Research and teaching laboratories dry samples, degas liquids and back turbo pumps at the bench. They need a two-stage, oil-sealed rotary vane vacuum pump that comes complete with a hand valve at its inlet and a mist filter at its exhaust. One person carries it between benches and looks after it. That person must see the oil level and the oil caught by the filter without opening anything. Loads are often wet, and the vapour must not gather in the oil. A power cut must not send oil back into the glassware.

The maker is a small builder of laboratory pumps. One fitter assembles each pump with hand tools, and there is no plant for sealing porous metal.

| Target or limit | Value |
|---|---|
| Pumping speed at 50 Hz | at least 5 m³/h |
| Lowest pressure, dry load / wet-load setting | 0.002 / 0.05 mbar |
| Inlet | KF16 to ISO 2861 (rim 30 mm, recess 17.2 mm), and a 10 mm hose |
| Outlet | 10 mm hose, up to 1.1 bar absolute |
| Pressure inside the pump with a clogged filter | at most 0.6 bar gauge |
| Inlet valve | one movement of one hand, at most 40 N; its state is plain to see |
| After a stop under vacuum | no oil reaches the inlet |
| Size with valve and filter | 440 x 240 x 320 mm |
| Mass with oil | at most 19 kg; the carrying point bears twice the weight |
| Supply | 230 V, 50 Hz, single phase, IEC C14 |
| Duty | continuous, 12 to 40 °C |
| Volume | 3,000 a year |
| Works cost | at most €650 |

## Design

**What the numbers ask of the pump**

At about 1,450 rpm, 5 m³/h means 5,000,000 / (60 x 1,450) = 57 cm³ a turn before losses. I aim for 66 cm³. The motor gives 300 W at the shaft, so the torque is 300 / 152 rad/s = 2 N·m. Lifting at twice the weight is 2 x 16.5 kg x 9.81 = 324 N, taken as 330 N. The pump's inside sees full vacuum on one side. On the other it sees the outlet's 0.1 bar plus whatever a clogged filter adds.

**Choosing the layout**

| Question | Taken | Rejected, and why |
|---|---|---|
| Drive | motor on the pump's axis | a belt drive at 500 rpm must sweep 167 cm³ a turn for 5 m³/h, nearly three times the volume, with more iron to pay for |
| Stage sizes | one bore and rotor diameter, lengths 50 and 20 mm | a smaller second bore needs a second set of tools and gauges, against the cost limit |
| Rotors | two, joined by a floating cross | a one-piece 39 mm rotor cannot pass the 18 mm middle bearing, so that plate would be split across the vacuum |
| Filter's place | beside the oil case | on top, 171 + 162 = 333 mm breaks the height; behind the end wall, 393 + 74 = 467 mm breaks the length |
| Inlet valve | butterfly, quarter turn | a screw-down valve takes several turns and does not show its state |

The housing stands between motor and oil case. The pumping unit hangs from it inside the case, partly in the oil. Four screws free the case and two free the whole unit.

**Sweeping 66 cm³**

The bore is 50.5 mm and the rotor 39 mm, set 5.7 mm off centre, which leaves 0.05 mm at the top for oil to seal. The chamber under two level vanes is 660 mm², so a turn sweeps 2 x 660 x 50 = 66 cm³, or 5.7 m³/h. The second stage is 20 mm long, a ratio of 2.5.

Each vane moves 11.4 mm. At 23 mm high it keeps half its height in the slot at full reach, and the two inner ends never come closer than 3 mm. Springs between them push the vanes out at the start. The rotors have 0.03 mm at each end face and 0.05 mm at the top, so the plates are ground and each bore is finished on the dowel holes' datum.

**Oil that must come in, but only while the pump turns**

A small vane pump on the shaft's end sweeps 0.9 l/min from the sump. A rubber ball shuts the way to the stages. Its spring presses with 2.48 N on a 4 mm seat: 2.48 / 12.6 mm² = 2.0 bar. After a stop there is vacuum above it and 1.1 bar absolute below, which cannot open it. A clogged filter can leave 1.58 bar, which would open a ball held at 1.5. A second valve returns the surplus at about 2.7 bar, so 2.7 - 2.0 = 0.7 bar above the case's pressure is left to feed the stages.

Outlet caps of FKM close both stages and open at about 0.18 bar. At the upper oil mark the sump stands 2.5 mm above a sill and floods the first stage's cap.

For wet loads, half a turn of a rubber cap lets air into the second stage only, which keeps the first stage out of it.

**Joining inlet and housing without leaks**

Two cored ducts lead down from the housing's top, one for the inlet and one for the ballast air. The inlet flange and ballast tube have 34 mm feet on O-rings. One top plate clamps both feet, which stand 0.15 mm proud of their recesses. I estimate 1 kN on each. A 40 N push on the upright lever, 125 mm above the deck, makes 5 N·m. Keeping the foot from tipping about its edge, 17 mm out, takes 5,000 / 17 = 294 N.

**Cleaning the exhaust**

Hoods over the outlet valves throw back coarse oil. The gas then passes a hollow bolt into the filter head, goes outward through the element and leaves by the nozzle. At full flow the 7.8 mm gallery carries 1.58 l/s / 47.8 mm² = 33 m/s, a velocity head of about 7 mbar. A 59 N spring holds the element up. Over the mean area of its foam end, 1,770 mm², that is 0.33 bar before a clogged element drops.

With a blocked hose the pump could burst the clear bowl, so a bought relief valve stands on top of the filter head and opens to its clean side. It is set at 0.2 bar, above the 0.1 bar that the outlet may carry, and is ordered to pass the full 1.58 l/s at 0.3 bar. The bowl's floor, 2.5 mm thick and 31 mm in radius, then bears 0.75 x 0.03 MPa x (31 / 2.5)² = 3.5 MPa, against a yield of about 20 MPa when cold; the yield of warm, oily PMP must be had from its supplier.

**Pieces, materials and processes**

| Pieces | Material | Process, and what it asks |
|---|---|---|
| Housing, oil case, top plate, handle | aluminium A380 | die-cast, milled, powder-coated; draft, even walls, 0.5 mm of stock on seal faces |
| Stators, plates, bearing cover | grey iron | turned from bar, milled, ground; ports reachable from outside |
| Rotors, cross couplings, oil rotor | 42CrMo4 | turned, milled, nitrided; open slots |
| Drive coupling; oil pump cover | C45 | turned and hardened; laser-cut and ground |
| Vanes | phenolic laminate | milled; light, and gentle on iron |
| Valve body and disc, inlet flange, lever rod, hollow bolt | stainless 304 | turned |
| Corner plates | stainless 304 | stamped |
| Valve stem | phosphor bronze | turned; runs in stainless without seizing |
| Filter head | aluminium 6061 | milled in three set-ups |
| Seal sleeve, ballast tube, element retainer | aluminium 6061 | turned |
| Drip tray, hub cap | aluminium 5052 | laser-cut |
| Bowl; nozzles; oil separators | PMP; PP; PA6-GF30 | injection-moulded; the bowl is clear |
| Lever hub and grip | bakelite | pressed |
| Outlet caps and disc seal; ballast cap | FKM; NBR | press-moulded |
| Springs; sight glass; felt | spring steel; borosilicate; felt | coiled; cut; die-cut |

At 3,000 a year the dies for the large castings spread over enough pumps, and machining is left to seats, bores, grooves and threads. Porous castings cannot be sealed here, so every housing is leak-tested before anything is built on it.

The main bought parts are the motor with cowl and terminal box, mains inlet, capacitor, shaft seals, KF clamps and centring rings, filter element, relief valve, feet, plugs, O-rings and screws.

**One fitter, building upward**

1. The seal sleeve, inlet flange, ballast tube, top plate and handle go onto the housing.
2. The wired motor is bolted on, and the pump is stood on its cowl.
3. The pumping unit is stacked plate by plate. Each rotor is turned until it drops over its tongue, and two M6 x 130 screws close the stack.
4. Oil pump, outlet valves and hoods follow, then the case, glass, plugs, feet and tray.
5. Filter and inlet valve are built separately and mounted last.

Screws, glue, snaps and small press fits hold it all together, so hand tools do.

**Check against the brief**

| Target | Verdict |
|---|---|
| 5 m³/h | swept flow is 5.7; speed at the inlet to be tested |
| 0.002 / 0.05 mbar | to be tested; air dissolved in the first stage's oil may alone be worth 0.0005 to 0.005 mbar; if it spoils the 0.002, that feed of 4 ml/min must be cut or degassed first |
| KF16 and hose at the inlet | met: rim 30, recess 17.2, removable nozzle |
| Outlet hose at 1.1 bar | nozzle fitted; running at that pressure to be tested |
| 0.6 bar with a clogged filter | to be tested; 0.1 + 0.33 = 0.43 bar, or 0.57 if the foam seals only at its inner edge, with flow losses on top; past 0.6 the element needs a softer spring |
| Oil level and caught oil in sight | met: sight glass open from 44 to 112 mm, with marks at 52.5 and 103.5; clear bowl |
| Vapour from wet loads | to be tested; air can be let into the second stage |
| Valve | one quarter turn, and the lever shows its state; the 40 N to be tested |
| No oil after a stop | to be tested; the ball's spring holds 2.0 bar against 1.1 with a clean filter, 1.01 + 0.57 = 1.58 with a clogged one, and 1.01 + 0.3 + 0.47 = 1.78 if the hose is blocked too |
| 440 x 240 x 320 mm | met: 393 x 210 x 286, and about 290 high with the lever upright |
| 19 kg | met: 16.5 kg with oil |
| Carrying at twice the weight | met by calculation: 330 N x 53 mm on the handle's post, 17.5 N·m / 266 mm³ = 66 MPa, and about twice that at the edge of the upper screw hole, against a yield of about 160 MPa; about 1 kN in the upper M5 screw, or 70 MPa on its 14.2 mm² |
| Supply | met: single-phase 230 V motor, 1,450 rpm at 50 Hz, fused C14 inlet |
| Continuous, 12 to 40 °C | to be tested; oil estimated at 70 to 90 °C |
| 3,000 a year | served by dies and moulds for the large and repeated shapes; fitting time not yet worked out |
| €650 | not costed, which quotes must settle before release; served by die castings, one bore size for both stages and a complete bought motor |

These weak spots stay open, and the buyer has yet to be asked about them:

- With a blocked exhaust hose the relief valve blows exhaust into the room, so it needs a piped outlet. That it holds the bowl to 0.3 bar at full flow is to be tested.
- A clogged element can hold the case at 0.43 to 0.57 bar, and a blocked hose on top of it at 0.3 + 0.47 = 0.77 bar, above the 0.6 set for a clogged filter alone. If 0.6 must cover both, the element's spring has to fall below 37 N, as flow losses come on top. The oil ball's spring holds against both only if it presses with at least 0.178 MPa x 12.6 mm² = 2.24 N, so its load needs a tolerance, and the oil flow to the stages must be measured with it.
- The open valve's disc stands in the gas stream and costs some speed at low pressure; how much must be worked out.
- The case's draft raises its floor by 1.8 mm toward the drain, so the pump must be tipped to empty it.
- The oil charge is small, 0.37 l, so the level needs watching.
- Noise is untested, and acid vapours need a cold trap ahead of the pump.

design.py (build123d, millimetres) builds the pieces and their assembly, and ends with product, the parts list, where each made piece names the folder of its shop programs. Its other words: bodies: what moves as one, the first standing still; joins: how the copies of a body hold; joints: a tree, each at 0 in the pose drawn; after: joints that move first; holds_by: the pair that keeps a setting, or hand, or load; stops: copies that meet at the end of a range; followers: pushed along until they touch; springs: their two ends; order: each copy with the way it comes from, and how far; show: about six seconds of the product at work; pushed: stays until it is moved on; yearly: how many are made in a year; spec: the ratings, loads, sizes and flows of such a product; harnesses: wires and cables with their ends, holds and runs, cut to length; fills: oil, gas, sand, potting or vacuum in a vessel, not drawn. Part 1 of 3:

FILE: design.py
"""Two-stage oil-sealed rotary vane vacuum pump with a butterfly inlet valve and an oil mist filter."""
from collections import namedtuple
from functools import cache
from math import cos, radians, sin, sqrt, tan

from build123d import *


UP, DOWN, FORE, AFT, FAR, NEAR = (0, 0, 1), (0, 0, -1), (1, 0, 0), (-1, 0, 0), (0, 1, 0), (0, -1, 0)
BASE, HANG = (Align.CENTER, Align.CENTER, Align.MIN), (Align.CENTER, Align.CENTER, Align.MAX)
SIDES = (-1, 1)
Bore = namedtuple("Bore", "at way d depth kind", defaults=["drill"])  # kind: drill, flat, ream, tap or sink
PITCH = {2.5: 0.45, 3: 0.5, 4: 0.7, 5: 0.8, 6: 1, 8: 1, 12: 1.5, 14: 1.5, 13.157: 1.337}  # the last is G1/4


def polar(r, angle):
    return r * cos(radians(angle)), r * sin(radians(angle))


def slope(length, angle):
    return length * tan(radians(angle))


# General
AXIS_Z, HALF_W, FOOT_H, DECK_Z, TOP_Z = 76, 63, 15, 162, 171
DRAFT, STOCK, CAST_R, BEVEL, CORNER = 1.5, 0.5, 0.8, 4.5, 2
CORD, GROOVE_W, GROOVE_DEEP, THIN_CORD, THIN_DEEP = 2, 2.5, 1.55, 1.5, 1.15  # face O-rings are squeezed by 23%

# KF16 flanges, ISO 2861
KF_R, KF_RECESS_R, KF_RECESS_DEEP, KF_RIM, KF_TUBE_R, KF_WEB = 15, 8.6, 2.5, 3, 10, 3.9
KF_ROOT = KF_RIM + slope(KF_R - KF_TUBE_R, 15)

# Pump unit: z runs along the shaft, y is up; turning clockwise as seen from the fan, it sweeps 66 cm3 a turn, 5.7 m3/h at 1450 rpm
STACK_D, STACK_RING = 84, 76
ROTOR_D, BORE_D, JOURNAL_D, JOURNAL_L, GAP, PLAY, TOP_GAP = 39, 50.5, 18, 8, 0.03, 0.04, 0.05
NOSE_L, TAIL_L = 17, 14  # the two outer journals carry their drive slots past the seals' lips
ECCENTRIC = (BORE_D - ROTOR_D) / 2 - TOP_GAP
PLATE_T, HIGH_L, MIDDLE_T, LOW_L, COVER_T, COVER_BEARING = 14, 50, 20, 20, 19, 6
HIGH_X = PLATE_T
MIDDLE_X = HIGH_X + HIGH_L
LOW_X = MIDDLE_X + MIDDLE_T
COVER_X = LOW_X + LOW_L
HIGH_TURN, LOW_TURN = 45, 135
VANE_T, VANE_H, VANE_PLAY, VANE_POCKET, SLOT_RELIEF, HIGH_SPRINGS, LOW_SPRINGS = 6, 23, 0.1, 11, 0.2, (-14, 14), (0,)
CROSS_D, CROSS_GAP, CROSS_WEB, TONGUE_W, TONGUE_H, DRIVE_SLOT_W, DRIVE_SLOT_DEEP = 17, 4, 3.4, 3.94, 3, 4, 3.2
TONGUE_LEAD, PILOT_D, PILOT_L = 0.4, 3.5, 2
REGISTER_D, REGISTER_H, HUB_BORE, SLEEVE_SPIGOT = 42, 1.8, 23, 3  # spigots centre the stack and the seal sleeve on the motor's axis
REGISTER_DEEP, REGISTER_RING = REGISTER_H + 0.2, 37  # an O-ring on the register's floor keeps the oil in the room between the seals
REGISTER_SEAT = THIN_DEEP - REGISTER_DEEP
SEAL_D, SEAL_W = 28, 6
PORT, PORT_D, PORT_RING = polar(31, 165), 12, 14
AIR, AIR_D, AIR_RING = polar(33, 8), 4, 6
STACK_SCREWS, STACK_SINK, SCREW_RING = [polar(33, a) for a in (30, 210)], 3.5, 6
DOWELS, DOWEL_D, DOWEL_L = [polar(33, a) for a in (190, 330)], 4, 16
INTAKE, TRANSFER, HIGH_POCKET, LOW_POCKET = [polar(27.5, 165), polar(23, 130)], polar(25, 52), 12, 7
KIDNEY, KIDNEY_W = (29, 55, 150), 10  # radius, first and last angle
AIR_END, AIR_DEEP = polar(22, 8), 0.5
OUTLET_Y, OUTLET_SEAT, OUTLET_D, OUTLET_ROOM, OUTLET_LIFT = 12, 23, 7, 14, 3
INFLOW, INFLOW_W, INFLOW_SILL = (16, 36), 5, OUTLET_SEAT + 2
CAP_T, CAP_H, HOOD_H, HOOD_WALL, HOOD_SIZE, HOOD_Y, HOOD_RIM = 3, 7, 16, 2, (19, 44), 2, -2
BALL_D, BALL_ROOM, AIR_ROOM_DEEP = 6, 7, 16
BALL_RISE = sqrt(BALL_D**2 - AIR_D**2) / 2
OIL_BORE_D, OIL_ROTOR_D, OIL_L, OIL_BOSS_D, OIL_VANE_T, OIL_VANE_L, OIL_LID_D, OIL_LID_T = 32, 30, 4, 50, 4, 31.88, 52, 2.9  # it sweeps 0.9 l/min
OIL_ECCENTRIC, OIL_TURN = (OIL_BORE_D - OIL_ROTOR_D) / 2 - TOP_GAP, -15
OIL_CENTRE, OIL_VANE_OUT = polar(OIL_ECCENTRIC, OIL_TURN), polar(OIL_ECCENTRIC, HIGH_TURN - OIL_TURN)[0]
OIL_JOURNAL_L = COVER_T - TAIL_L - 0.3
OIL_SCREWS = [polar(21, OIL_TURN + a) for a in (60, 180, 300)]
OIL_IN, OIL_OUT, OIL_PORT_W, OIL_PORT_DEEP = (17.5, 192, 240), (17.5, 90, 138), 6, 1.5
SUCTION, FEED, SURPLUS = [polar(19, a) for a in (OIL_IN[2], *OIL_OUT[1:])]
CHECK_Z, CHECK_SEAT, CHECK_FACE = 9.5, 3, 21  # seat and face of a ball valve lie so far above its feed hole
STRAINER_D, STRAINER_DEEP = 12, 11
OIL_WAY_R, OIL_WAY_D, JET_DEEP, PLUG_D, PLUG_L = 30, 3, 0.3, 4, 6
OIL_WAY, JET = (OIL_WAY_R, -ECCENTRIC), (0, OIL_WAY_R - ECCENTRIC)
BRANCH_WAY, PLATE_BRANCH, MIDDLE_BRANCH = Vector(OIL_WAY).normalized(), 10, MIDDLE_T / 2
FLOOD_R, FLOOD_Z, FLOOD_ANGLES = 17, 6, (90, 145)
HUB_X, SLEEVE_D, SLEEVE_T, SLEEVE_RING = -16, 48, 11, 27
SLEEVE_SCREWS = [polar(19.5, a) for a in (90, 210, 330)]
COUPLING_L, SHAFT_D, CROSS_PIN_Z = 36, 11, 6
NOSE_X = HIGH_X - NOSE_L
COUPLING_X = NOSE_X - CROSS_GAP - COUPLING_L

# Housing
WALL_X, HEAD_X, MOTOR_X, FLANGE_X, LUG_X, RAIL_X = -5.5, -38, -50, -45, -36, -76
BELL_R, FLANGE_R, SPIGOT_D, SPIGOT_H = 54.5, 65, 100, 3
TIE_ANGLES, LUG_TURNS = (32.5, 152.5, 272.5), (180, 0, 90)
TIES = [polar(61.5, a) for a in TIE_ANGLES]  # on serrated washers and in bare threads, the tie bolts also earth the housing
RAIL_Y, RAIL_Z = 43, 29
PORT_X, PORT_Y, DUCT_Y, DUCT_D, DECK_RING, FOOT_D, FOOT_T = -19, 41, 36.5, 16, 28, 34, 3
NIP, FOOT_ROOM, EASE_W, EASE_DEEP = 0.15, FOOT_D + 0.4, 5, 0.3  # the feet stand proud of the top plate, which clamps each with about 1 kN
EASED = [(KF_R, a, a + 140) for a in (20, 200)]
PORT_CORE = (PORT[0] - 1, PORT[1])
FRONT_PINS = [((STOCK, y, AXIS_Z + z), AFT, d, deep) for y, z, d, deep in (  # the die's pins; the first forms the intake port
    (*PORT_CORE, PORT_D - 1, 20), (*AIR, 3.9, 13), (34.1, 11.7, 4, 10.5), (40, 10, 4.6, 8), (38.5, 17.5, 5, 8), (-40.3, 15, 4, 8),
    (0, 70, 5.6, 18), (0, 77.5, 5.6, 18), *[(*p, 4.6, 14) for p in STACK_SCREWS],
    *[(s * y, *pin) for s in SIDES for y, *pin in ((41.3, 2.6, 4, 8), (15, 77.5, 5, 13))])]
REAR_PINS = [((MOTOR_X - STOCK, y + dy, AXIS_Z + z + dz), FORE, 3.7, 11) for (y, z), turn in zip(TIES, LUG_TURNS) for dy, dz in ((0, 0), polar(7, turn))]
DUCT_DEEP, DUCT_DRAFT = 84, 1.2
CASE_SCREWS, CASE_SCREW_X = [(s * 57, z) for s in SIDES for z in (35.5, 128)], -5
CASE_RING = (104, 135.5, 9.5)  # width, height and corner radius of the O-ring's path
DECK_SCREWS, HANDLE_SCREWS, HANDLE_TAB = (-15, 15), (146, 156), 12
REAR_FEET, FRONT_FEET = [(-67, s * 53) for s in SIDES], [(84, s * 47.5) for s in SIDES]
TRAY_X, TRAY_Y, TRAY_SIZE, TRAY_T, FELT_SIZE = -23, 53, (24, 120), 1, (22, 84, 6)
RAIL_SCREWS = [*REAR_FEET, *[(TRAY_X, s * TRAY_Y) for s in SIDES]]

# Oil case
CASE_L, CASE_DRAFT, CASE_LOW, CASE_END = 136, 0.8, 22, 5
ROOM_W, ROOM_H, ROOM_Z = 99, 130.5, 91.75
FIN_PITCH, FIN_GAP, FIN_H = 15, 12, 9
CORNER_PINS = [((-STOCK, s * 54.5, 165.8), FORE, 6.4, 30) for s in SIDES]
WINDOW_AT, WINDOW_SIZE, GLASS_SIZE, GLASS_T, BED_T = (-29, 78), (19, 74), (18, 73), 2, 0.5
LEVEL_Y, LEVELS = -10, (52.5, 103.5)
DRAIN_AT, DRAIN_SINK, DRAIN_L = (40, 33), 3.5, 15
BOLT_AT, SEAT_Z, OUTLET_BOSS_H, FILL_AT, FILL_BOSS_H = (106, -41), 159.5, 14.5, (117, 40), 10
OUTLET_BOSS_W, FILL_BOSS_W = 20.5, 24
OUTLET_PINS, FILL_PINS = [(119.5, -45, 7.5), (120.5, -37, 7), (129, -43.5, 8.4)], [(127.5, 32.8, 6), (128.5, 44, 7.5)]

# Oil mist filter: its own origin lies in the middle of the head's underside
FILTER_AT = (88, -100, 151.5)
HEAD_W, HEAD_H, ARM_H, ARM_X, ARM_Y, HEAD_BEVEL, RAMP_L = 74, 24, 26, 6, 73, 4, 6
ARM_LOW, ARM_SEAT = SEAT_Z - FILTER_AT[2], (FILTER_AT[0] + ARM_X - 0.5, FILTER_AT[0] + HEAD_W / 2 + 0.5, FILTER_AT[1] + ARM_Y + 1.5)
BANJO = (BOLT_AT[0] - FILTER_AT[0], BOLT_AT[1] - FILTER_AT[1])
GALLERY, NOZZLE_X, BOWL_RING, ARM_RING, EXIT_SLOT, EXIT_W, EXIT_DEEP = (15, 17), 24, 66, 17, (29, -25, 25), 5, 12
BOWL_SCREWS = [(a * 30, b * 30) for a in SIDES for b in SIDES]
BOWL_R, BOWL_H, BOWL_WALL, BOWL_FLANGE, BOWL_BOSS, BOWL_DRAFT, BOWL_DRAIN = 34.5, 104, 2.5, 4, 7, 0.8, (0, -34.5, -94)
BOWL_MARK, CORNER_PLATE, CORNER_T, CORNER_HOLE = 52, [(6.5, 6.5, 6.5), (-16.5, 6.5, 1), (6.5, -16.5, 1)], 1.5, 4.5
BOSS_END = Plane(Vector(BOWL_DRAIN) + (0, 10), x_dir=FORE, z_dir=(0, -1, -slope(1, DRAFT)))
ELEMENT_D, ELEMENT_BORE, ELEMENT_H, GASKET_T, GASKET_FREE, SHOULDER_D, SHOULDER_L, WASHER_T = 55, 40, 38, 2, 2.8, 6, 40, 1.6
RETAINER_Z, RETAINER_T, RETAINER_HUB, RETAINER_ROOF = -ELEMENT_H - 2 * GASKET_T, 8, 30, 26
BOLT_L, BOLT_THREAD, BOLT_AF, BOLT_HEAD, RING_T, CHAMBER_D, CHAMBER_H = 35, 19, 19, 5, 1.5, 19, 8
RELIEF_AT, RELIEF_SLOT, RELIEF_D, RELIEF_L = (0, -23.5), (29, 245, 295), 13.157, 10  # the valve that relieves a blocked hose

# Inlet valve: its own origin lies where stem and bore cross
INLET_H, VALVE_HALF, VALVE_R, VALVE_BODY, VALVE_FLAT, VALVE_LINES = 20, 30, 25, 18.5, 18.5, (-11.25, -3.75, 3.75, 11.25)
VALVE_Z, VALVE_LINE = DECK_Z + INLET_H + KF_WEB + VALVE_HALF, (0.9, 0.3)
STEM_D, BLADE_T, BLADE_END, STEM_RING, STEM_RING_Z, PIVOT_D, PIVOT_END, COLLAR_D, COLLAR_T = 10, 3, 8, 7.5, 14.5, 3, 12.5, 16, 1.1
HUB_Z, HUB_H, HUB_CAP_D, HUB_CAP_T, KEEPER_T = VALVE_FLAT + 0.7, 18, 20, 1, 0.5
STOP_R, STOP_D, STOP_ANGLES = 10, 5.5, (135, 315)
STOPS = [polar(STOP_R, a) for a in STOP_ANGLES]
LEVER_Z, LEVER_TILT, GRIP_FROM, GRIP_L, GRIP_CROWN = 4.5, 20, 31, 45, 39
CLAMP_HINGE, CLAMP_BOLT, CLAMP_LUG = (-23.5, 5.2), 25.5, 11.5

# Motor, with its origin in the flange's face
MOTOR_R, FIN_R, MOTOR_L, SHIELD_L, COWL_R, COWL_FROM, COWL_TO, COWL_SCREW = 56, 66.5, 148, 170, 71, 152, 206, 160
COWL_ANGLES, LOCK_T = (42, 162, 282), 0.6
BOX_X, BOX_SIZE, BOX_LOW, BOX_FLOOR, BOX_TOP, LID_T = -131.5, (116, 96), 142, 144, 190, 4.5
LID_SCREWS = [(a * 52.5, b * 42.5) for a in SIDES for b in SIDES]
MAINS_AT, CAPACITOR_AT, CAPACITOR_EAR, EARTH_AT = (-108.5, 48, 167), (-160, 6.5, BOX_FLOOR), 34, (-124, -16, BOX_FLOOR + 4)
MAINS_TABS = {"L": (7, -15.5), "N": (-7, -15.5), "PE": (0, -11.5), "1a": (4, 10.5), "2a": (-4, 10.5), "1b": (4, 17.5), "2b": (-4, 17.5)}
ROCKER_Y, CAPACITOR_SIZE = 14, (38, 58, 26)
MOTOR_TABS, BOARD_Y, BOARD_Z = {"U1": -87, "U2": -98, "C1": -128, "Z1": -146}, -38, 148

# Turned outlines, as (radius, z) or (radius, z, corner radius)
COUPLING = [(0, COUPLING_L), (8.2, COUPLING_L), (JOURNAL_D / 2, COUPLING_L - 4), (JOURNAL_D / 2, 0), (0, 0)]
SLEEVE_BORE = [(SEAL_D / 2 + 0.4, 0), (SEAL_D / 2, 1), (SEAL_D / 2, SEAL_W + 0.5), (10, SEAL_W + 0.5), (10, SLEEVE_T + SLEEVE_SPIGOT)]
SPIGOT = lambda d, root, end: [((d - GAP) / 2 - 0.2, end), ((d - GAP) / 2, end + (root - end) / 5), ((d - GAP) / 2, root)]
SLEEVE_OUT = [*SPIGOT(HUB_BORE, SLEEVE_T, SLEEVE_T + SLEEVE_SPIGOT), (SLEEVE_D / 2, SLEEVE_T)]
PLATE_OUT = [*SPIGOT(REGISTER_D, 0, -REGISTER_H), (STACK_D / 2, 0)]
PLATE_BORE = [(REGISTER_RING / 2 + THIN_CORD, -REGISTER_H), (REGISTER_RING / 2 + THIN_CORD, REGISTER_SEAT), (SEAL_D / 2 + 0.4, REGISTER_SEAT), (SEAL_D / 2, 1),
              (SEAL_D / 2, SEAL_W + 0.3), (JOURNAL_D / 2, SEAL_W + 0.3), (JOURNAL_D / 2, PLATE_T)]
COVER_OUT = [(OIL_BOSS_D / 2, COVER_T + OIL_L), (OIL_BOSS_D / 2, COVER_T), (STACK_D / 2, COVER_T)]
COVER_BORE = [(SEAL_D / 2 + 0.2, COVER_T + OIL_L), (SEAL_D / 2 + 0.2, COVER_T), (SEAL_D / 2, COVER_T - 0.5),
              (SEAL_D / 2, COVER_BEARING), (JOURNAL_D / 2, COVER_BEARING), (JOURNAL_D / 2, 0)]
INLET_OUT = [(KF_R, INLET_H), (KF_R, INLET_H - KF_RIM), (KF_TUBE_R, INLET_H - KF_ROOT), (KF_TUBE_R, FOOT_T), (FOOT_D / 2, FOOT_T), (FOOT_D / 2, 0)]
SIEVE_Z = 5
INLET_IN = [(KF_RECESS_R, INLET_H), (KF_RECESS_R, INLET_H - KF_RECESS_DEEP), (8, INLET_H - KF_RECESS_DEEP), (8, SIEVE_Z), (7, SIEVE_Z), (7, 0)]
BALLAST_TUBE = [(0, 24), (5.5, 24), (6.5, 22), (6.5, 10), (5.9, 10), (5.9, 7), (6.5, 7), (6.5, FOOT_T), (FOOT_D / 2, FOOT_T), (FOOT_D / 2, 0), (0, 0)]
BALLAST_KNOB, BALLAST_VENT = 17, 17
BALLAST_CAP = [(0, 27), (10.75, 27, 1.5), (10.75, BALLAST_KNOB), (9, BALLAST_KNOB), (8.75, 4), (6.25, 4), (6.25, 7), (5.65, 8), (5.65, 9.8), (6.25, 9.8), (6.25, 24.2), (0, 24.2)]
VALVE_OUT = [(KF_R, VALVE_HALF), (KF_R, VALVE_HALF - KF_RIM), (KF_TUBE_R, VALVE_HALF - KF_ROOT), (KF_TUBE_R, VALVE_BODY), (VALVE_R, VALVE_BODY, 5)]
VALVE_IN = [(KF_RECESS_R, -VALVE_HALF), (KF_RECESS_R, 0.4), (6.5, 4.9), (6.5, VALVE_HALF - KF_RECESS_DEEP), (KF_RECESS_R, VALVE_HALF - KF_RECESS_DEEP), (KF_RECESS_R, VALVE_HALF)]
STEM_R = (STEM_D - PLAY) / 2
STEM = [(0, -PIVOT_END), (1.1, -PIVOT_END), ((PIVOT_D - PLAY) / 2, 0.5 - PIVOT_END), ((PIVOT_D - PLAY) / 2, -7), (2.45, -7), (2.45, 11.5), (STEM_R, 11.5),
        (STEM_R, STEM_RING_Z - 1), (3.8, STEM_RING_Z - 1), (3.8, STEM_RING_Z + 1), (STEM_R, STEM_RING_Z + 1),
        (STEM_R, VALVE_FLAT - COLLAR_T + GAP), (COLLAR_D / 2 - 0.1, VALVE_FLAT - COLLAR_T + GAP), (COLLAR_D / 2 - 0.1, VALVE_FLAT - GAP), (STEM_R, VALVE_FLAT - GAP), (STEM_R, 34), (0, 34)]
DISC = [(0, 7.5), (2, 7.5), (6, 4.8), (6, 2.4), (7.4, 2.4), (7.4, BLADE_T / 2), (0, BLADE_T / 2)]
DISC_SEAL = [*DISC[3:5], (7.4, 4.25, 0.75), (6, 4.25)]
LEVER = [(0, -3), (2, -3), (2.5, -2.5), (2.5, 5.3), (1.9, 5.3), (1.9, 6.8), (4, 6.8), (4, 47.2), (3.2, 48), (0, 48)]
GRIP = [(4, 0), (6.25, 0), (7.75, GRIP_CROWN), (7.6, GRIP_L, 5.5), (0, GRIP_L), (0, 34), (2.7, 34), (3, 19), (4, 19)]
INLET_NOZZLE_H, OUTLET_NOZZLE_H, OUTLET_THREAD_L, NOZZLE_AF, NOZZLE_RING = 36.5, 34, 12, 11, 12
INLET_NOZZLE = [(KF_RECESS_R, 0), (KF_R, 0), (KF_R, KF_RIM), (KF_TUBE_R, KF_ROOT), (KF_TUBE_R, 6.2), (5.6, 6.8, 1.5), (5.2, 19),
                *[p for z in (19, 24.5, 30) for p in ((5.6, z), (4.9, z + 5.5))], (4.7, INLET_NOZZLE_H), (3.4, INLET_NOZZLE_H), (3.8, KF_RECESS_DEEP), (KF_RECESS_R, KF_RECESS_DEEP)]
OUTLET_NOZZLE = [(3.8, -OUTLET_THREAD_L), (6, -OUTLET_THREAD_L), (6, 0), (9, 0.05), (9, 2.5, 1), (6.3, 2.6), (6, 8), (5.6, 8), (4.8, 14.5),
                 *[p for z in (14.5, 21, 27.5) for p in ((5.6, z), (4.8, z + 6.5))], (3.3, OUTLET_NOZZLE_H)]
RETAINER = [(0, RETAINER_HUB), (8, RETAINER_HUB), (8, 4), (19, 4), (19.7, 3), (19.7, 0), (ELEMENT_D / 2, 0), (ELEMENT_D / 2, 0.5 - RETAINER_T), (ELEMENT_D / 2 - 0.5, -RETAINER_T), (0, -RETAINER_T)]
HOLLOW_BOLT = [(0, -BOLT_L), (6, -BOLT_L), (7, 1 - BOLT_L), (7, 0), (11, 0), (11, BOLT_HEAD - 1), (9.2, BOLT_HEAD), (0, BOLT_HEAD)]


def reach(angle):
    """From the rotor's axis to the tip of a vane that lies on the bore."""
    tip = (VANE_T - VANE_PLAY) / 2
    across, along = polar(ECCENTRIC, angle)
    return sqrt((BORE_D / 2 - tip) ** 2 - across**2) - along + tip


def on_ball(spring):
    """From a ball's centre to the end of the spring that sits on it."""
    return sqrt(BALL_D**2 - (spring[1] - 2 * spring[0]) ** 2) / 2


Spring = namedtuple("Spring", "wire outer active_coils free_length fitted_length")
VANE_SPRING = Spring(0.35, 3.2, 30, 32, reach(HIGH_TURN) + reach(HIGH_TURN + 180) - 2 * (VANE_H - VANE_POCKET))
OUTLET_SPRING = Spring(0.5, 7, 12, 33.5, STACK_D / 2 + HOOD_H - HOOD_WALL - OUTLET_SEAT - CAP_T)  # opens at 0.18 bar
OIL_SPRING = Spring(0.5, 6, 6, 11, CHECK_FACE - 7 - CHECK_SEAT - BALL_RISE - on_ball((0.5, 6)))  # opens at 2.0 bar, so vacuum draws no oil, even with a clogged filter
SURPLUS_SPRING = OIL_SPRING._replace(free_length=12.5)  # holds the oil at 2.7 bar, hot or cold
AIR_SPRING = Spring(0.35, 5.9, 10, 15, AIR_ROOM_DEEP - BALL_RISE - on_ball((0.35, 5.9)))  # opens at 0.19 bar
RELIEF_SPRING = Spring(1.5, 10, 8, 28, RETAINER_Z + RETAINER_ROOF - WASHER_T + SHOULDER_L)

# Drillings
STACK_HOLES = lambda length: [Bore((*p, 0), UP, 6.6, length + 0.5) for p in STACK_SCREWS]
DOWEL_HOLES = lambda z, way, depth: [Bore((*p, z), way, DOWEL_D, depth, "ream") for p in DOWELS]
THROUGH_HOLES = lambda length: [*STACK_HOLES(length), *DOWEL_HOLES(0, UP, length + 0.5), Bore((*OIL_WAY, 0), UP, OIL_WAY_D, length + 0.5)]
# The oil way crosses the ground joints inside their O-rings. Plugged branches lead it to the journals, whose play meters 4 ml/min into the first stage
BRANCH_HOLES = lambda z: [Bore(tuple(BRANCH_WAY * STACK_D / 2 + (0, 0, z)), tuple(-BRANCH_WAY), *size)
                          for size in ((OIL_WAY_D, (STACK_D - JOURNAL_D) / 2 + 0.5), (PLUG_D - 0.01, PLUG_L + 0.5, "ream"))]
BALL_VALVE_HOLES = lambda x, y: [Bore((x, y, COVER_T + OIL_L), DOWN, 3, COVER_T + OIL_L - CHECK_Z + 1), Bore((x, STACK_D / 2, CHECK_Z), NEAR, 13, STACK_D / 2 - y - CHECK_FACE, "flat"),
                                 Bore((x, y + CHECK_FACE, CHECK_Z), NEAR, BALL_ROOM, CHECK_FACE - CHECK_SEAT, "flat"), Bore((x, y + CHECK_FACE, CHECK_Z), NEAR, 8, 9, "tap"),
                                 Bore((x, y + CHECK_SEAT, CHECK_Z), NEAR, AIR_D, CHECK_SEAT + 0.5)]
PILOT_HOLE = lambda z: Bore((0, 0, z), DOWN, PILOT_D + 0.3, DRIVE_SLOT_DEEP + PILOT_L)
OUTLET_HOLES = lambda length: [Bore((OUTLET_Y, STACK_D / 2, length / 2), NEAR, OUTLET_ROOM, STACK_D / 2 - OUTLET_SEAT, "flat"),
                               Bore((OUTLET_Y, OUTLET_SEAT, length / 2), NEAR, OUTLET_D, 10), Bore((0, STACK_D / 2, length / 2), NEAR, 4, 10.5, "tap")]
PLATE_HOLES = [*STACK_HOLES(PLATE_T), *DOWEL_HOLES(PLATE_T, DOWN, 9), Bore((*PORT, 0), UP, PORT_D, PLATE_T + 0.5), Bore((*AIR, 0), UP, AIR_D, PLATE_T + 0.5),
               *[Bore((*p, 0), UP, 11, GROOVE_DEEP, "flat") for p in STACK_SCREWS], Bore((*AIR, PLATE_T), DOWN, 8, THIN_DEEP, "flat"),  # seats of O-rings
               *[Bore((*polar(FLOOD_R, a), REGISTER_SEAT), UP, 3, FLOOD_Z + 1 - REGISTER_SEAT) for a in FLOOD_ANGLES],  # at each filling oil runs into the room between the seals, and stays there
               *[Bore((*polar(STACK_D / 2, a), FLOOD_Z), (*polar(-1, a), 0), 3, STACK_D / 2 - FLOOD_R) for a in FLOOD_ANGLES],
               Bore((*OIL_WAY, PLATE_T), DOWN, OIL_WAY_D, PLATE_T - PLATE_BRANCH + 1), *BRANCH_HOLES(PLATE_BRANCH)]
HIGH_HOLES = [*STACK_HOLES(HIGH_L), *DOWEL_HOLES(0, UP, 9), *DOWEL_HOLES(HIGH_L, DOWN, 9), *OUTLET_HOLES(HIGH_L), Bore((*TRANSFER, HIGH_L), DOWN, PORT_D, HIGH_POCKET, "flat"),
              Bore((*AIR, 0), UP, AIR_D, HIGH_L - AIR_ROOM_DEEP + 1), Bore((*AIR, HIGH_L), DOWN, BALL_ROOM, AIR_ROOM_DEEP, "flat"),
              Bore((*OIL_WAY, 0), UP, OIL_WAY_D, HIGH_L / 2 + 1), Bore((*OIL_WAY, HIGH_L), DOWN, OIL_WAY_D, HIGH_L / 2 + 1)]
MIDDLE_HOLES = [*THROUGH_HOLES(MIDDLE_T), Bore((*AIR, 0), UP, AIR_D, MIDDLE_T + 0.5), *BRANCH_HOLES(MIDDLE_BRANCH)]
LOW_HOLES = [*THROUGH_HOLES(LOW_L), *OUTLET_HOLES(LOW_L)]
COVER_HOLES = [*STACK_HOLES(COVER_T), *DOWEL_HOLES(0, UP, 9), Bore((*JET, 0), UP, 2, 7),
               *[Bore((*p, COVER_T), DOWN, 12, STACK_SINK, "flat") for p in STACK_SCREWS], *[Bore((*p, COVER_T + OIL_L), DOWN, 3, 6.5, "tap") for p in OIL_SCREWS],
               *BALL_VALVE_HOLES(*FEED), *BALL_VALVE_HOLES(*SURPLUS), Bore((SURPLUS[0], SURPLUS[1] + 11, COVER_T), DOWN, 3, COVER_T - CHECK_Z),  # the surplus returns to the sump
               Bore((SUCTION[0], -STACK_D / 2, CHECK_Z), FAR, STRAINER_D, STRAINER_DEEP, "ream"),  # the oil pump draws from the sump's floor
               Bore((SUCTION[0], STRAINER_DEEP - STACK_D / 2, CHECK_Z), FAR, 5, STACK_D / 2 - STRAINER_DEEP + SUCTION[1]), Bore((*SUCTION, COVER_T + OIL_L), DOWN, 4, COVER_T + OIL_L - CHECK_Z + 2),
               Bore((STACK_D / 2, 0, COVER_BEARING + SEAL_W + 1.6), AFT, 3, 29)]  # the last keeps the oil pump's pressure off the seal
SLEEVE_HOLES = [Bore((*p, SLEEVE_T), DOWN, 4.5, SLEEVE_T + 0.5) for p in SLEEVE_SCREWS]
COUPLING_HOLES = [Bore((0, 0, 0), UP, SHAFT_D, 24, "ream"), PILOT_HOLE(COUPLING_L), Bore((0, JOURNAL_D / 2, CROSS_PIN_Z), NEAR, 4, JOURNAL_D + 1)]
ROTOR_HOLES = [PILOT_HOLE(HIGH_L + JOURNAL_L)]
VANE_HOLES = lambda places: [Bore((-VANE_H, 0, z), FORE, 3.5, VANE_POCKET, "flat") for z in places]
OIL_LID_HOLES = [h for p in OIL_SCREWS for h in (Bore((*p, OIL_LID_T), DOWN, 3.4, 4), Bore((*p, OIL_LID_T), DOWN, 6.8, 3.4, "sink"))]
HOUSING_HOLES = [*[Bore((0, y, AXIS_Z + z), AFT, 6, 11, "tap") for y, z in STACK_SCREWS], Bore((0, AIR[0], AXIS_Z + AIR[1]), AFT, AIR_D, 17),
                 *[h for y, z in CASE_SCREWS for h in (Bore((0, y, z), AFT, 5.5, 7), Bore((CASE_SCREW_X - 1, y, z), FORE, 9, 1, "flat"))],
                 *[Bore((MOTOR_X - STOCK, y, AXIS_Z + z), FORE, 5, 16.5, "tap") for y, z in TIES],
                 *[Bore((HUB_X, y, AXIS_Z + z), FORE, 4, 10.2, "tap") for y, z in SLEEVE_SCREWS],
                 *[Bore((HEAD_X, 0, z), FORE, 5, 16, "tap") for z in HANDLE_SCREWS],
                 *[Bore((PORT_X, y, DECK_Z), DOWN, 5, 13, "tap") for y in DECK_SCREWS],
                 *[Bore((*p, FOOT_H), UP, 6, 9.5, "tap") for p in REAR_FEET],
                 *[Bore((TRAY_X, s * TRAY_Y, FOOT_H), UP, 5, 8.5, "tap") for s in SIDES], Bore((TRAY_X, 0, AXIS_Z - BELL_R - 1), UP, 5, 8)]
CASE_HOLES = [*[Bore((0, y, z), FORE, 5, 12.3, "tap") for y, z in CASE_SCREWS], *[Bore((*p, FOOT_H), UP, 6, 9.5, "tap") for p in FRONT_FEET],
              Bore((CASE_L, *DRAIN_AT), AFT, 19, DRAIN_SINK, "flat"), Bore((CASE_L - DRAIN_SINK, *DRAIN_AT), AFT, 12, 15, "tap"),
              Bore((*BOLT_AT, SEAT_Z), DOWN, 14, OUTLET_BOSS_H + 3.5, "tap"),
              Bore((*FILL_AT, TOP_Z), DOWN, 22, TOP_Z - SEAT_Z, "flat"), Bore((*FILL_AT, SEAT_Z), DOWN, 12, FILL_BOSS_H + 3.5, "tap")]
TOP_PLATE_HOLES = [h for y in DECK_SCREWS for h in (Bore((0, y, TOP_Z - DECK_Z), DOWN, 5.5, 10), Bore((0, y, TOP_Z - DECK_Z), DOWN, 11.2, 5.6, "sink"))]
HANDLE_HOLES = [Bore((-HANDLE_TAB, 0, z - DECK_Z), FORE, 5.5, HANDLE_TAB + 1) for z in HANDLE_SCREWS]
HEAD_HOLES = [Bore((*BANJO, ARM_H), DOWN, 14.5, ARM_H - ARM_LOW + 1), Bore((NOZZLE_X, 0, HEAD_H), DOWN, 10.5, 18), Bore((NOZZLE_X, 0, HEAD_H), DOWN, 12, OUTLET_THREAD_L + 2.5, "tap"),
              *[Bore((*p, 0), UP, 4, 9, "tap") for p in BOWL_SCREWS], Bore((0, 0, 0), UP, 5, 11, "tap"), Bore((12, 7, 0), UP, 10, 20),
              Bore((GALLERY[0], ARM_Y, GALLERY[1]), NEAR, 7.8, ARM_Y - 7), Bore((GALLERY[0], ARM_Y, GALLERY[1]), NEAR, 7.97, 6, "ream"),
              Bore((NOZZLE_X, 0, HEAD_H), DOWN, 16, THIN_DEEP, "flat"),
              Bore((*RELIEF_AT, HEAD_H), DOWN, 11, 18), Bore((*RELIEF_AT, HEAD_H), DOWN, RELIEF_D, RELIEF_L + 1, "tap")]
BOWL_HOLES = [Bore(BOWL_DRAIN, FAR, 12, 15, "tap")]
BOLT_HOLES = [Bore((0, 0, -BOLT_L), UP, 8, BOLT_L - 7), Bore((0, 7, -10.5), NEAR, 6, 15)]
RETAINER_HOLES = [Bore((0, 0, -RETAINER_T), UP, 12.5, RETAINER_T + RETAINER_ROOF, "flat"), Bore((0, 0, RETAINER_HUB), DOWN, 6.2, 5), Bore((0, 0, RETAINER_ROOF), UP, 8.5, 2, "flat")]
BALLAST_HOLES = [Bore((0, 0, 0), UP, 8, BALLAST_VENT + 2), Bore((6.5, 0, BALLAST_VENT), AFT, 1.5, 4)]
VALVE_HOLES = [Bore((0, -VALVE_FLAT, 0), FAR, STEM_D, 7.3, "ream"), Bore((0, -VALVE_FLAT, 0), FAR, 5, 13), Bore((0, -VALVE_FLAT, 0), FAR, COLLAR_D, COLLAR_T, "flat"),
               Bore((0, 8, 0), FAR, PIVOT_D, PIVOT_END - 7.5, "ream"), *[Bore((x, -VALVE_FLAT, z), FAR, 3, 6.5, "tap") for x, z in STOPS]]
LEVER_WAY = (cos(radians(LEVER_TILT)), 0, sin(radians(LEVER_TILT)))
LEVER_HOLE = lambda z, start, d, depth, kind: Bore(tuple(Vector(0, 0, z) + Vector(LEVER_WAY) * start), tuple(-Vector(LEVER_WAY)), d, depth, kind)
STEM_HOLES = [Bore((0, BLADE_T / 2, 0), NEAR, 2.7, BLADE_T + 1), LEVER_HOLE(HUB_Z + LEVER_Z, 6.5, 5, 15, "tap")]
HUB_HOLES = [LEVER_HOLE(LEVER_Z, 20, 8.1, 18, "drill")]
DISC_HOLES = [Bore((0, 0, BLADE_T / 2), UP, 2.5, 3.7, "tap")]


def facing(at, way):
    return Plane(at, z_dir=way).location


def turned(points):
    """A solid of revolution about z."""
    with BuildPart() as solid:
        with BuildSketch(Plane.XZ) as outline:
            Polygon(*[p[:2] for p in points], align=None)
            for r, z, corner in (p for p in points if len(p) == 3):
                fillet(outline.vertices().sort_by_distance((r, z, 0))[0], corner)
        revolve(axis=Axis.Z)
    return solid.part


def peg(at, way, d, length, draft=DRAFT):
    """A drafted boss or core pin."""
    return facing(at, way) * turned([(0, 0), (d / 2, 0), (d / 2 - slope(length, draft), length), (0, length)])


def tube(outer, inner, length):
    return turned([(inner / 2, 0), (outer / 2, 0), (outer / 2, length), (inner / 2, length)])


def pilot(hole):
    """Diameter and depth of the drill that makes a hole, or goes before its tap or reamer."""
    if hole.kind == "tap":
        return hole.d - PITCH[hole.d], hole.depth + 2 * PITCH[hole.d]
    return (round(hole.d - 0.2, 1), hole.depth + 1) if hole.kind == "ream" else (hole.d, hole.depth)


def drill(holes):
    for hole in holes:
        d, depth = pilot(hole)
        outline = [(0, 0), (hole.d / 2, 0), (hole.d / 2, hole.depth), (d / 2, hole.depth), (d / 2, depth), (0, depth + slope(d / 2, 20) * (hole.kind != "flat"))]
        outline = [(0, 0), (hole.d / 2, 0), (0, hole.depth)] if hole.kind == "sink" else list(dict.fromkeys(outline))
        add(facing(hole.at, hole.way) * turned(outline), mode=Mode.SUBTRACT)


def core_out(way, deep, taper):
    """Sinks the last sketch as drafted pockets with rounded floors."""
    cores = extrude(amount=deep, dir=way, taper=taper, mode=Mode.PRIVATE).solids()
    add([core.fillet(CAST_R, core.faces().sort_by(Axis((0, 0, 0), way))[-1].edges()) for core in cores], mode=Mode.SUBTRACT)


def ring_groove(at, way, bore):
    add(facing(at, way) * tube(bore + CORD + GROOVE_W, bore + CORD - GROOVE_W, GROOVE_DEEP), mode=Mode.SUBTRACT)


def arc_slot(arc, width, mode=Mode.ADD):
    r, first, last = arc
    SlotArc(Edge.make_circle(r, start_angle=first, end_angle=last), width, mode=mode)


def slot(a, b, width):
    SlotCenterPoint((Vector(a) + Vector(b)) / 2, b, width)


def drive_slot(z, align):
    with Locations((0, 0, z)):
        Box(DRIVE_SLOT_W, JOURNAL_D + 1, DRIVE_SLOT_DEEP, align=align, mode=Mode.SUBTRACT)


# ---- Body


def flange_gap():
    with BuildPart() as gap:
        with BuildSketch(Plane((MOTOR_X - 1, 0, AXIS_Z), x_dir=FAR, z_dir=FORE)):
            Rectangle(2 * DUCT_Y, 2 * FLANGE_R, align=(Align.CENTER, Align.MIN))
        extrude(amount=-MOTOR_X, taper=DRAFT)
    return gap.part


def web_blades(more):
    with BuildPart() as blades:
        with BuildSketch(Plane.YZ.offset(STOCK)):
            slot((47.5, AXIS_Z + 7), (47.5, AXIS_Z + 18.5), 5.3 + more)
            mirror(about=Plane.YZ)
        extrude(amount=22 + more, dir=AFT, taper=3)
    return blades.part


@cache
def housing_casting():
    top, shaft = DECK_Z + STOCK, Plane((0, 0, AXIS_Z), x_dir=FAR, z_dir=FORE)
    with BuildPart() as duct:
        with BuildSketch(Plane.YZ.offset(-4)):
            slot((0, AXIS_Z + 10), (0, top + 20), 25)
        extrude(amount=-27, taper=DRAFT)
        fillet(duct.faces().sort_by(Axis.X)[0].edges(), 10)
        split(bisect_by=Plane.XY.offset(DECK_Z), keep=Keep.BOTTOM)
    with BuildPart() as housing:
        with BuildSketch(Plane.XZ):  # deck and cheeks
            Polygon((0, 148), (0, top), (HEAD_X, top), (HEAD_X, 154), (HEAD_X + 3, 152), align=None)
        extrude(amount=HALF_W, both=True)
        with BuildSketch(Plane.YZ.offset(HEAD_X)):
            with Locations((0, 148)):
                RectangleRounded(2 * HALF_W - 7, 21, 3)
        core_out(FORE, WALL_X + 1 - HEAD_X, DRAFT)
        with BuildSketch(Plane.XY.offset(FOOT_H)):  # wall, thin enough to freeze soundly
            Polygon((STOCK, -HALF_W), (STOCK, HALF_W), (WALL_X, HALF_W), (WALL_X - 1, 0), (WALL_X, -HALF_W), align=None)
        extrude(amount=top - FOOT_H)
        with BuildSketch(Plane.YZ):  # rails
            Polygon((RAIL_Y + 0.5, FOOT_H), (HALF_W, FOOT_H), (HALF_W, RAIL_Z - 0.5), (RAIL_Y, RAIL_Z), align=None)
            mirror(about=Plane.YZ)
        extrude(amount=RAIL_X, dir=FORE)
        with BuildSketch(shaft):  # ribbed bell
            for z in range(-33, 34, 11):
                tip = sqrt((BELL_R + 4) ** 2 - z**2)
                Polygon((tip - 8, z - 2), (tip, z - 1.2), (tip, z + 1.2), (tip - 8, z + 2), align=None)
            mirror(about=Plane.YZ)
        extrude(amount=MOTOR_X - STOCK, dir=FORE)
        add(peg((MOTOR_X - STOCK, 0, AXIS_Z), FORE, 2 * BELL_R, -MOTOR_X, -CASE_DRAFT))
        with BuildPart():  # motor flange, open at the top so that the die draws
            add(shaft.location * turned([(BELL_R - 1, FLANGE_X + 1), (FLANGE_R, FLANGE_X, 2), (FLANGE_R, MOTOR_X - STOCK), (BELL_R - 1, MOTOR_X - STOCK)]))
            add(flange_gap(), mode=Mode.SUBTRACT)
        with BuildSketch(shaft.offset(MOTOR_X - STOCK)):  # lugs for the tie bolts
            with Locations(*[Location(p, turn) for p, turn in zip(TIES, LUG_TURNS)]):
                Circle(5.5)
                Polygon((-0.2, -5.45), (14, -6), (14, 6), (-0.2, 5.45), align=None)
        extrude(amount=LUG_X - MOTOR_X + STOCK)
        add(shaft.location * turned([(0, MOTOR_X - STOCK), (SPIGOT_D / 2 - 0.4, MOTOR_X - STOCK), (SPIGOT_D / 2 - 1.5, -5, 2), (17.5, -5, 1), (17, HUB_X - STOCK),
                                     (11, HUB_X - STOCK), (11.7, -1.5), (REGISTER_D / 2 - 0.45, -1.5), (REGISTER_D / 2 - 0.3, STOCK), (0, STOCK)]), mode=Mode.SUBTRACT)
        with Locations(*[(0, s * DUCT_Y, 0) for s in SIDES]):
            add(duct.part)
        with BuildSketch(shaft.offset(-4)):  # webs between ducts and bell
            slot((DUCT_Y + 11.5, 4), (DUCT_Y + 8.5, 19), 9)
            mirror(about=Plane.YZ)
        extrude(amount=24, dir=AFT, taper=DRAFT)
        add(peg((-4, PORT_CORE[0], AXIS_Z + PORT_CORE[1]), AFT, 17.4, 19, 6))  # wall round the intake port
        add([peg((-4, y, AXIS_Z + z), AFT, 12.5, 15) for y, z in STACK_SCREWS])
        add([peg((-4, y, AXIS_Z + z), AFT, 9, -4 - HUB_X + STOCK) for y, z in SLEEVE_SCREWS])
        with BuildSketch(Plane.YZ.offset(WALL_X)):
            slot(*[(0, z) for z in HANDLE_SCREWS], 9.6)
        extrude(amount=HEAD_X - WALL_X, taper=1)
        with BuildSketch(Plane.YZ.offset(WALL_X)):
            for y in DECK_SCREWS:
                slot((y, 155), (y, 157), 9.6)
        extrude(amount=PORT_X - 5 - WALL_X, taper=DRAFT)
        with BuildSketch(Plane.YZ.offset(STOCK)):  # thick places are cored out
            for s, high in zip(SIDES, (61.5, 58)):
                with Locations((s * DUCT_Y, 156.5)):
                    RectangleRounded(20, high, 3, align=(Align.CENTER, Align.MAX))
        core_out(AFT, 8.2, 4)
        add(web_blades(0), mode=Mode.SUBTRACT)
        add([peg(*pin, 3) for pin in FRONT_PINS + REAR_PINS], mode=Mode.SUBTRACT)
        with BuildSketch(Plane.XY.offset(FOOT_H)):
            with Locations(*[(RAIL_X / 2 - 1, s * TRAY_Y) for s in SIDES]):
                Rectangle(-RAIL_X - 6, 13)
            with Locations(*RAIL_SCREWS):
                Circle(5.5, mode=Mode.SUBTRACT)
                Rectangle(7, 14, mode=Mode.SUBTRACT)
            with Locations(*REAR_FEET):
                Rectangle(16, 5, align=(Align.MAX, Align.CENTER), mode=Mode.SUBTRACT)
            with Locations(*RAIL_SCREWS):
                Circle(2)
        extrude(amount=9.5, taper=3, mode=Mode.SUBTRACT)
        add([peg((PORT_X, s * DUCT_Y, top), DOWN, DUCT_D, DUCT_DEEP, DUCT_DRAFT) for s in SIDES], mode=Mode.SUBTRACT)  # inlet and ballast ducts
    return housing.part


def make_housing():
    with BuildPart() as housing:
        add(housing_casting())
        split(bisect_by=Plane.YZ, keep=Keep.BOTTOM)
        split(bisect_by=Plane.XY.offset(DECK_Z), keep=Keep.BOTTOM)
        with BuildSketch(Plane.YZ.offset(MOTOR_X)):
            with Locations((0, AXIS_Z)):
                Circle(MOTOR_R + 1)
        extrude(amount=-STOCK, mode=Mode.SUBTRACT)
        add([peg((MOTOR_X, 0, AXIS_Z), FORE, SPIGOT_D, SPIGOT_H + 0.5, 0), peg((HUB_X, 0, AXIS_Z), AFT, SLEEVE_D + 1, STOCK, 0),
             peg((HUB_X, 0, AXIS_Z), FORE, HUB_BORE, SLEEVE_SPIGOT + 0.5, 0), peg((0, 0, AXIS_Z), AFT, REGISTER_D, REGISTER_DEEP, 0)], mode=Mode.SUBTRACT)
        with BuildSketch(Plane.YZ):
            with Locations((0, ROOM_Z)):
                w, h, r = CASE_RING
                RectangleRounded(w + GROOVE_W, h + GROOVE_W, r + GROOVE_W / 2)
                RectangleRounded(w - GROOVE_W, h - GROOVE_W, r - GROOVE_W / 2, mode=Mode.SUBTRACT)
        extrude(amount=-GROOVE_DEEP, mode=Mode.SUBTRACT)
        for s in SIDES:
            ring_groove((PORT_X, s * PORT_Y, DECK_Z), DOWN, DECK_RING)
        drill(HOUSING_HOLES)
    return housing.part


def outlet_cores():
    cores = []
    for at, d, high, pins in ((BOLT_AT, 12.4, OUTLET_BOSS_H, OUTLET_PINS), (FILL_AT, 10.4, FILL_BOSS_H, FILL_PINS)):
        deep = TOP_Z - SEAT_Z + high
        cores += [peg((*at, TOP_Z), DOWN, d, deep + 1, 1), *[peg((x, y, TOP_Z), DOWN, pin, deep - 3) for x, y, pin in pins]]
    return cores

@cache
def case_casting():
    end, lean = Plane.YZ.offset(CASE_L), slope(CASE_L, CASE_DRAFT)
    with BuildPart() as case:
        with BuildSketch(Plane.YZ.offset(-STOCK)) as outline:
            with Locations((0, CASE_LOW)):
                Rectangle(2 * HALF_W, TOP_Z - CASE_LOW, align=(Align.CENTER, Align.MIN))
            chamfer(outline.vertices().group_by(Axis.Y)[-1], BEVEL)
        extrude(amount=CASE_L + STOCK, taper=CASE_DRAFT)
        with Locations(Location((CASE_L, 0, TOP_Z - lean), (0, 45, 0))):
            Box(BEVEL * sqrt(2), 2 * HALF_W, BEVEL * sqrt(2), mode=Mode.SUBTRACT)
        with Locations(*[Location((CASE_L, s * (HALF_W - lean), 0), (0, 0, 45)) for s in SIDES]):
            Box(3, 3, TOP_Z, align=BASE, mode=Mode.SUBTRACT)
        with BuildSketch(end):  # gaps between the cooling fins
            with Locations((0, 88)), GridLocations(2 * (HALF_W - lean), FIN_PITCH, 2, 8):
                RectangleRounded(2 * FIN_H, FIN_GAP, 2.2)
            with Locations((0, 156.4)), GridLocations(2 * (HALF_W - lean), 0, 2, 1):
                RectangleRounded(2 * FIN_H, FIN_GAP + 1.8, 2.2)
            with Locations((0, TOP_Z - lean)), GridLocations(FIN_PITCH, 0, 5, 1):
                RectangleRounded(FIN_GAP, 2 * FIN_H, 2.2)
            with Locations((0, TOP_Z - lean)), GridLocations(88, 0, 2, 1):
                RectangleRounded(10, 2 * FIN_H, 2.2)
        core_out(AFT, CASE_L - 16, CASE_DRAFT)
        with BuildSketch(Plane.XY.offset(CASE_LOW + 2)):  # skids
            Polygon((1, 38.5), (93, 38.5), (93, 56.5), (1, HALF_W - 0.2), align=None)
            mirror(about=Plane.XZ)
        extrude(amount=CASE_LOW + 2 - FOOT_H, dir=DOWN, taper=DRAFT)
        add(peg((CASE_L, *DRAIN_AT), AFT, 22, 24, 0))
        with BuildSketch(Plane.XY.offset(FOOT_H)):
            for s in SIDES:
                slot((11, s * 51), (73, s * 48.3), 13)
                slot((89.3, s * 52), (88.3, s * 53), 4)
        core_out(UP, 8.3, 3)
        add([peg((*p, FOOT_H), UP, 4.6, 10, 3) for p in FRONT_FEET], mode=Mode.SUBTRACT)
        with BuildSketch(Plane.YZ.offset(-STOCK)):
            with Locations((0, ROOM_Z)):
                RectangleRounded(ROOM_W, ROOM_H, 7)
        core_out(FORE, CASE_L - CASE_END + STOCK, CASE_DRAFT)
        with BuildSketch(Plane.YZ.offset(-STOCK)):  # the flange is cored out beyond its seal
            for a, b in (((57.3, 45), (57.3, 118.5)), ((57.3, 137.5), (57.3, 157)), ((57.3, 157), (50, 165)), ((0, 165), (50, 165)), ((57.3, 27), (57.3, 27.5))):
                slot(a, b, 5.4)
            mirror(about=Plane.YZ)
        extrude(amount=13, taper=3, mode=Mode.SUBTRACT)
        add([peg(*pin) for pin in CORNER_PINS], mode=Mode.SUBTRACT)
        add([peg((-STOCK, *p), FORE, 4, 12, 3) for p in CASE_SCREWS], mode=Mode.SUBTRACT)
        with BuildSketch(end.offset(-2)):
            slot(DRAIN_AT, (DRAIN_AT[0] + 2, DRAIN_AT[1] + 2), 19)
        extrude(amount=2 - DRAIN_L, taper=DRAFT)
        add(peg((CASE_L, *DRAIN_AT), AFT, 10.4, DRAIN_L), mode=Mode.SUBTRACT)
        for (x, y), wide, high in ((BOLT_AT, OUTLET_BOSS_W, OUTLET_BOSS_H), (FILL_AT, FILL_BOSS_W, FILL_BOSS_H)):  # cored bosses for the outlet's and the filler's threads
            with BuildSketch(end.offset(-2)), Locations((y, SEAT_Z - high)):
                RectangleRounded(wide, high - 1, 2, align=(Align.CENTER, Align.MIN))
            extrude(amount=x - 10.5 - CASE_L + 2, taper=CASE_DRAFT)
        add(outlet_cores(), mode=Mode.SUBTRACT)
        with BuildSketch(end):  # panels for the labels
            with Locations((0.5, 134)):
                RectangleRounded(78, 30, 1)
            with Locations((12.5, WINDOW_AT[1])):
                RectangleRounded(54, WINDOW_SIZE[1] - 2, 1)
        extrude(amount=-0.5, mode=Mode.SUBTRACT)
        with BuildSketch(end), Locations(WINDOW_AT):
            RectangleRounded(*GLASS_SIZE, CORNER)
        extrude(amount=-GLASS_T, mode=Mode.SUBTRACT)
        with BuildSketch(end), Locations(*[(LEVEL_Y, z) for z in LEVELS]):  # marks of the lowest and the highest oil level
            Rectangle(6, 1)
        extrude(amount=-0.9, mode=Mode.SUBTRACT)
        with BuildSketch(end), Locations(WINDOW_AT):
            SlotOverall(68, 13.5, rotation=90)
        extrude(amount=-CASE_END, taper=3, mode=Mode.SUBTRACT)
    return case.part


def make_oil_case():
    with BuildPart() as case:
        add(case_casting())
        split(bisect_by=Plane.YZ)
        with BuildSketch(Plane((ARM_SEAT[0], ARM_SEAT[2], SEAT_Z))):  # seat of the filter's arm
            RectangleRounded(ARM_SEAT[1] - ARM_SEAT[0], 45, 2.5, align=(Align.MIN, Align.MAX))
        extrude(amount=15, mode=Mode.SUBTRACT)
        with BuildSketch(Plane.YZ.offset(CASE_L)), Locations(WINDOW_AT):  # bare channel in which the glass is bedded in elastic, oil-proof fluorosilicone
            RectangleRounded(*WINDOW_SIZE, GROOVE_W)
            Rectangle(*[side - 2 * GROOVE_W for side in WINDOW_SIZE], mode=Mode.SUBTRACT)
        extrude(amount=-GLASS_T - BED_T, mode=Mode.SUBTRACT)
        drill(CASE_HOLES)
    return case.part


@cache
def top_plate_casting():
    high = TOP_Z - DECK_Z
    with BuildPart() as plate:
        with BuildSketch():
            Rectangle(-HEAD_X - 0.2, 2 * HALF_W)
        extrude(amount=high, taper=DRAFT)
        chamfer(plate.edges().group_by(Axis.Z)[-1].filter_by(lambda e: e.length < HALF_W), BEVEL)
        chamfer(plate.faces().sort_by(Axis.X)[0].edges().filter_by(lambda e: e.center().Z > 1), 2)
        add([peg((0, s * PORT_Y, 0), UP, FOOT_ROOM - 0.6, FOOT_T - NIP - STOCK, 3) for s in SIDES], mode=Mode.SUBTRACT)
        add([peg((0, -PORT_Y, high), DOWN, 2 * KF_R + 0.5, high, -3), peg((0, PORT_Y, high), DOWN, 20, high, -3)], mode=Mode.SUBTRACT)
        with BuildSketch():
            RectangleRounded(8, 16, 3)
            with GridLocations(21, 0, 2, 1):
                RectangleRounded(5.5, 44, 2.5)
        core_out(UP, 5.8, 4)
    return plate.part


def make_top_plate():
    with BuildPart() as plate:
        add(top_plate_casting())
        for s, eased in zip(SIDES, EASED):
            add(peg((0, s * PORT_Y, 0), UP, FOOT_ROOM, FOOT_T - NIP, 0), mode=Mode.SUBTRACT)
            with BuildSketch(Plane((0, s * PORT_Y, 0))):  # the ledge is eased toward the screws, so that it bears across the foot's middle
                arc_slot(eased, EASE_W)
            extrude(amount=FOOT_T - NIP + EASE_DEEP, dir=UP, mode=Mode.SUBTRACT)
        drill(TOP_PLATE_HOLES)
    return plate.part


@cache
def handle_casting():
    root = Plane((-5, 0, 57), x_dir=FAR, z_dir=(1, 0, -slope(1, 2.5)))
    with BuildPart() as handle:
        with BuildSketch(Plane.XZ) as post:  # the post ends in a tab behind the deck
            Polygon((-HANDLE_TAB, -24.5), (STOCK, -24.5), (STOCK, 57.3), (-10, 57.3), (-10, 8), (-HANDLE_TAB, 2), align=None)
            fillet(post.vertices().group_by(Axis.X)[1], 3)
        extrude(amount=8.3, both=True, taper=DRAFT)
        with BuildSketch(Plane.XZ):  # spine
            slot((-8, 8), (-8, 54), 8)
        extrude(amount=2, both=True, taper=DRAFT)
        for start, length, half, deep in ((0, 96, 8, 13.5), (94, 5, 8.5, 16.5)):  # grip, and the lip at its end
            with BuildPart():
                with BuildSketch(root.offset(start - 1)) as section:
                    with BuildLine():
                        Polyline((2.5 - half, 4.5 - deep), (-half, -0.2), (0, half / 80), (half, -0.2), (half - 2.5, 4.5 - deep))
                        ThreePointArc((half - 2.5, 4.5 - deep), (0, -deep), (2.5 - half, 4.5 - deep))
                    make_face()
                    fillet(section.vertices().group_by(Axis.Y)[-2], 1.5)
                extrude(amount=length + 2, dir=root.z_dir)
                with BuildSketch(Plane(root.offset(start + length / 2).origin, x_dir=root.z_dir, z_dir=NEAR)):
                    Rectangle(length, 3 * deep)
                extrude(amount=half + 1, both=True, taper=DRAFT, mode=Mode.INTERSECT)
        for s in SIDES:
            with BuildSketch(Plane.XZ.offset(s * 8.5)):
                slot((-5, 50.5), (85, 50.5 - slope(90, 2.5)), 3.6)
                slot((-5.4, -1), (-5.4, 44), 3.6)
                with Locations(*[((STOCK - HANDLE_TAB) / 2, z - 5 - DECK_Z) for z in HANDLE_SCREWS]):
                    Circle(1.7)
            core_out((0, s, 0), 6.7, 3.5)
    return handle.part
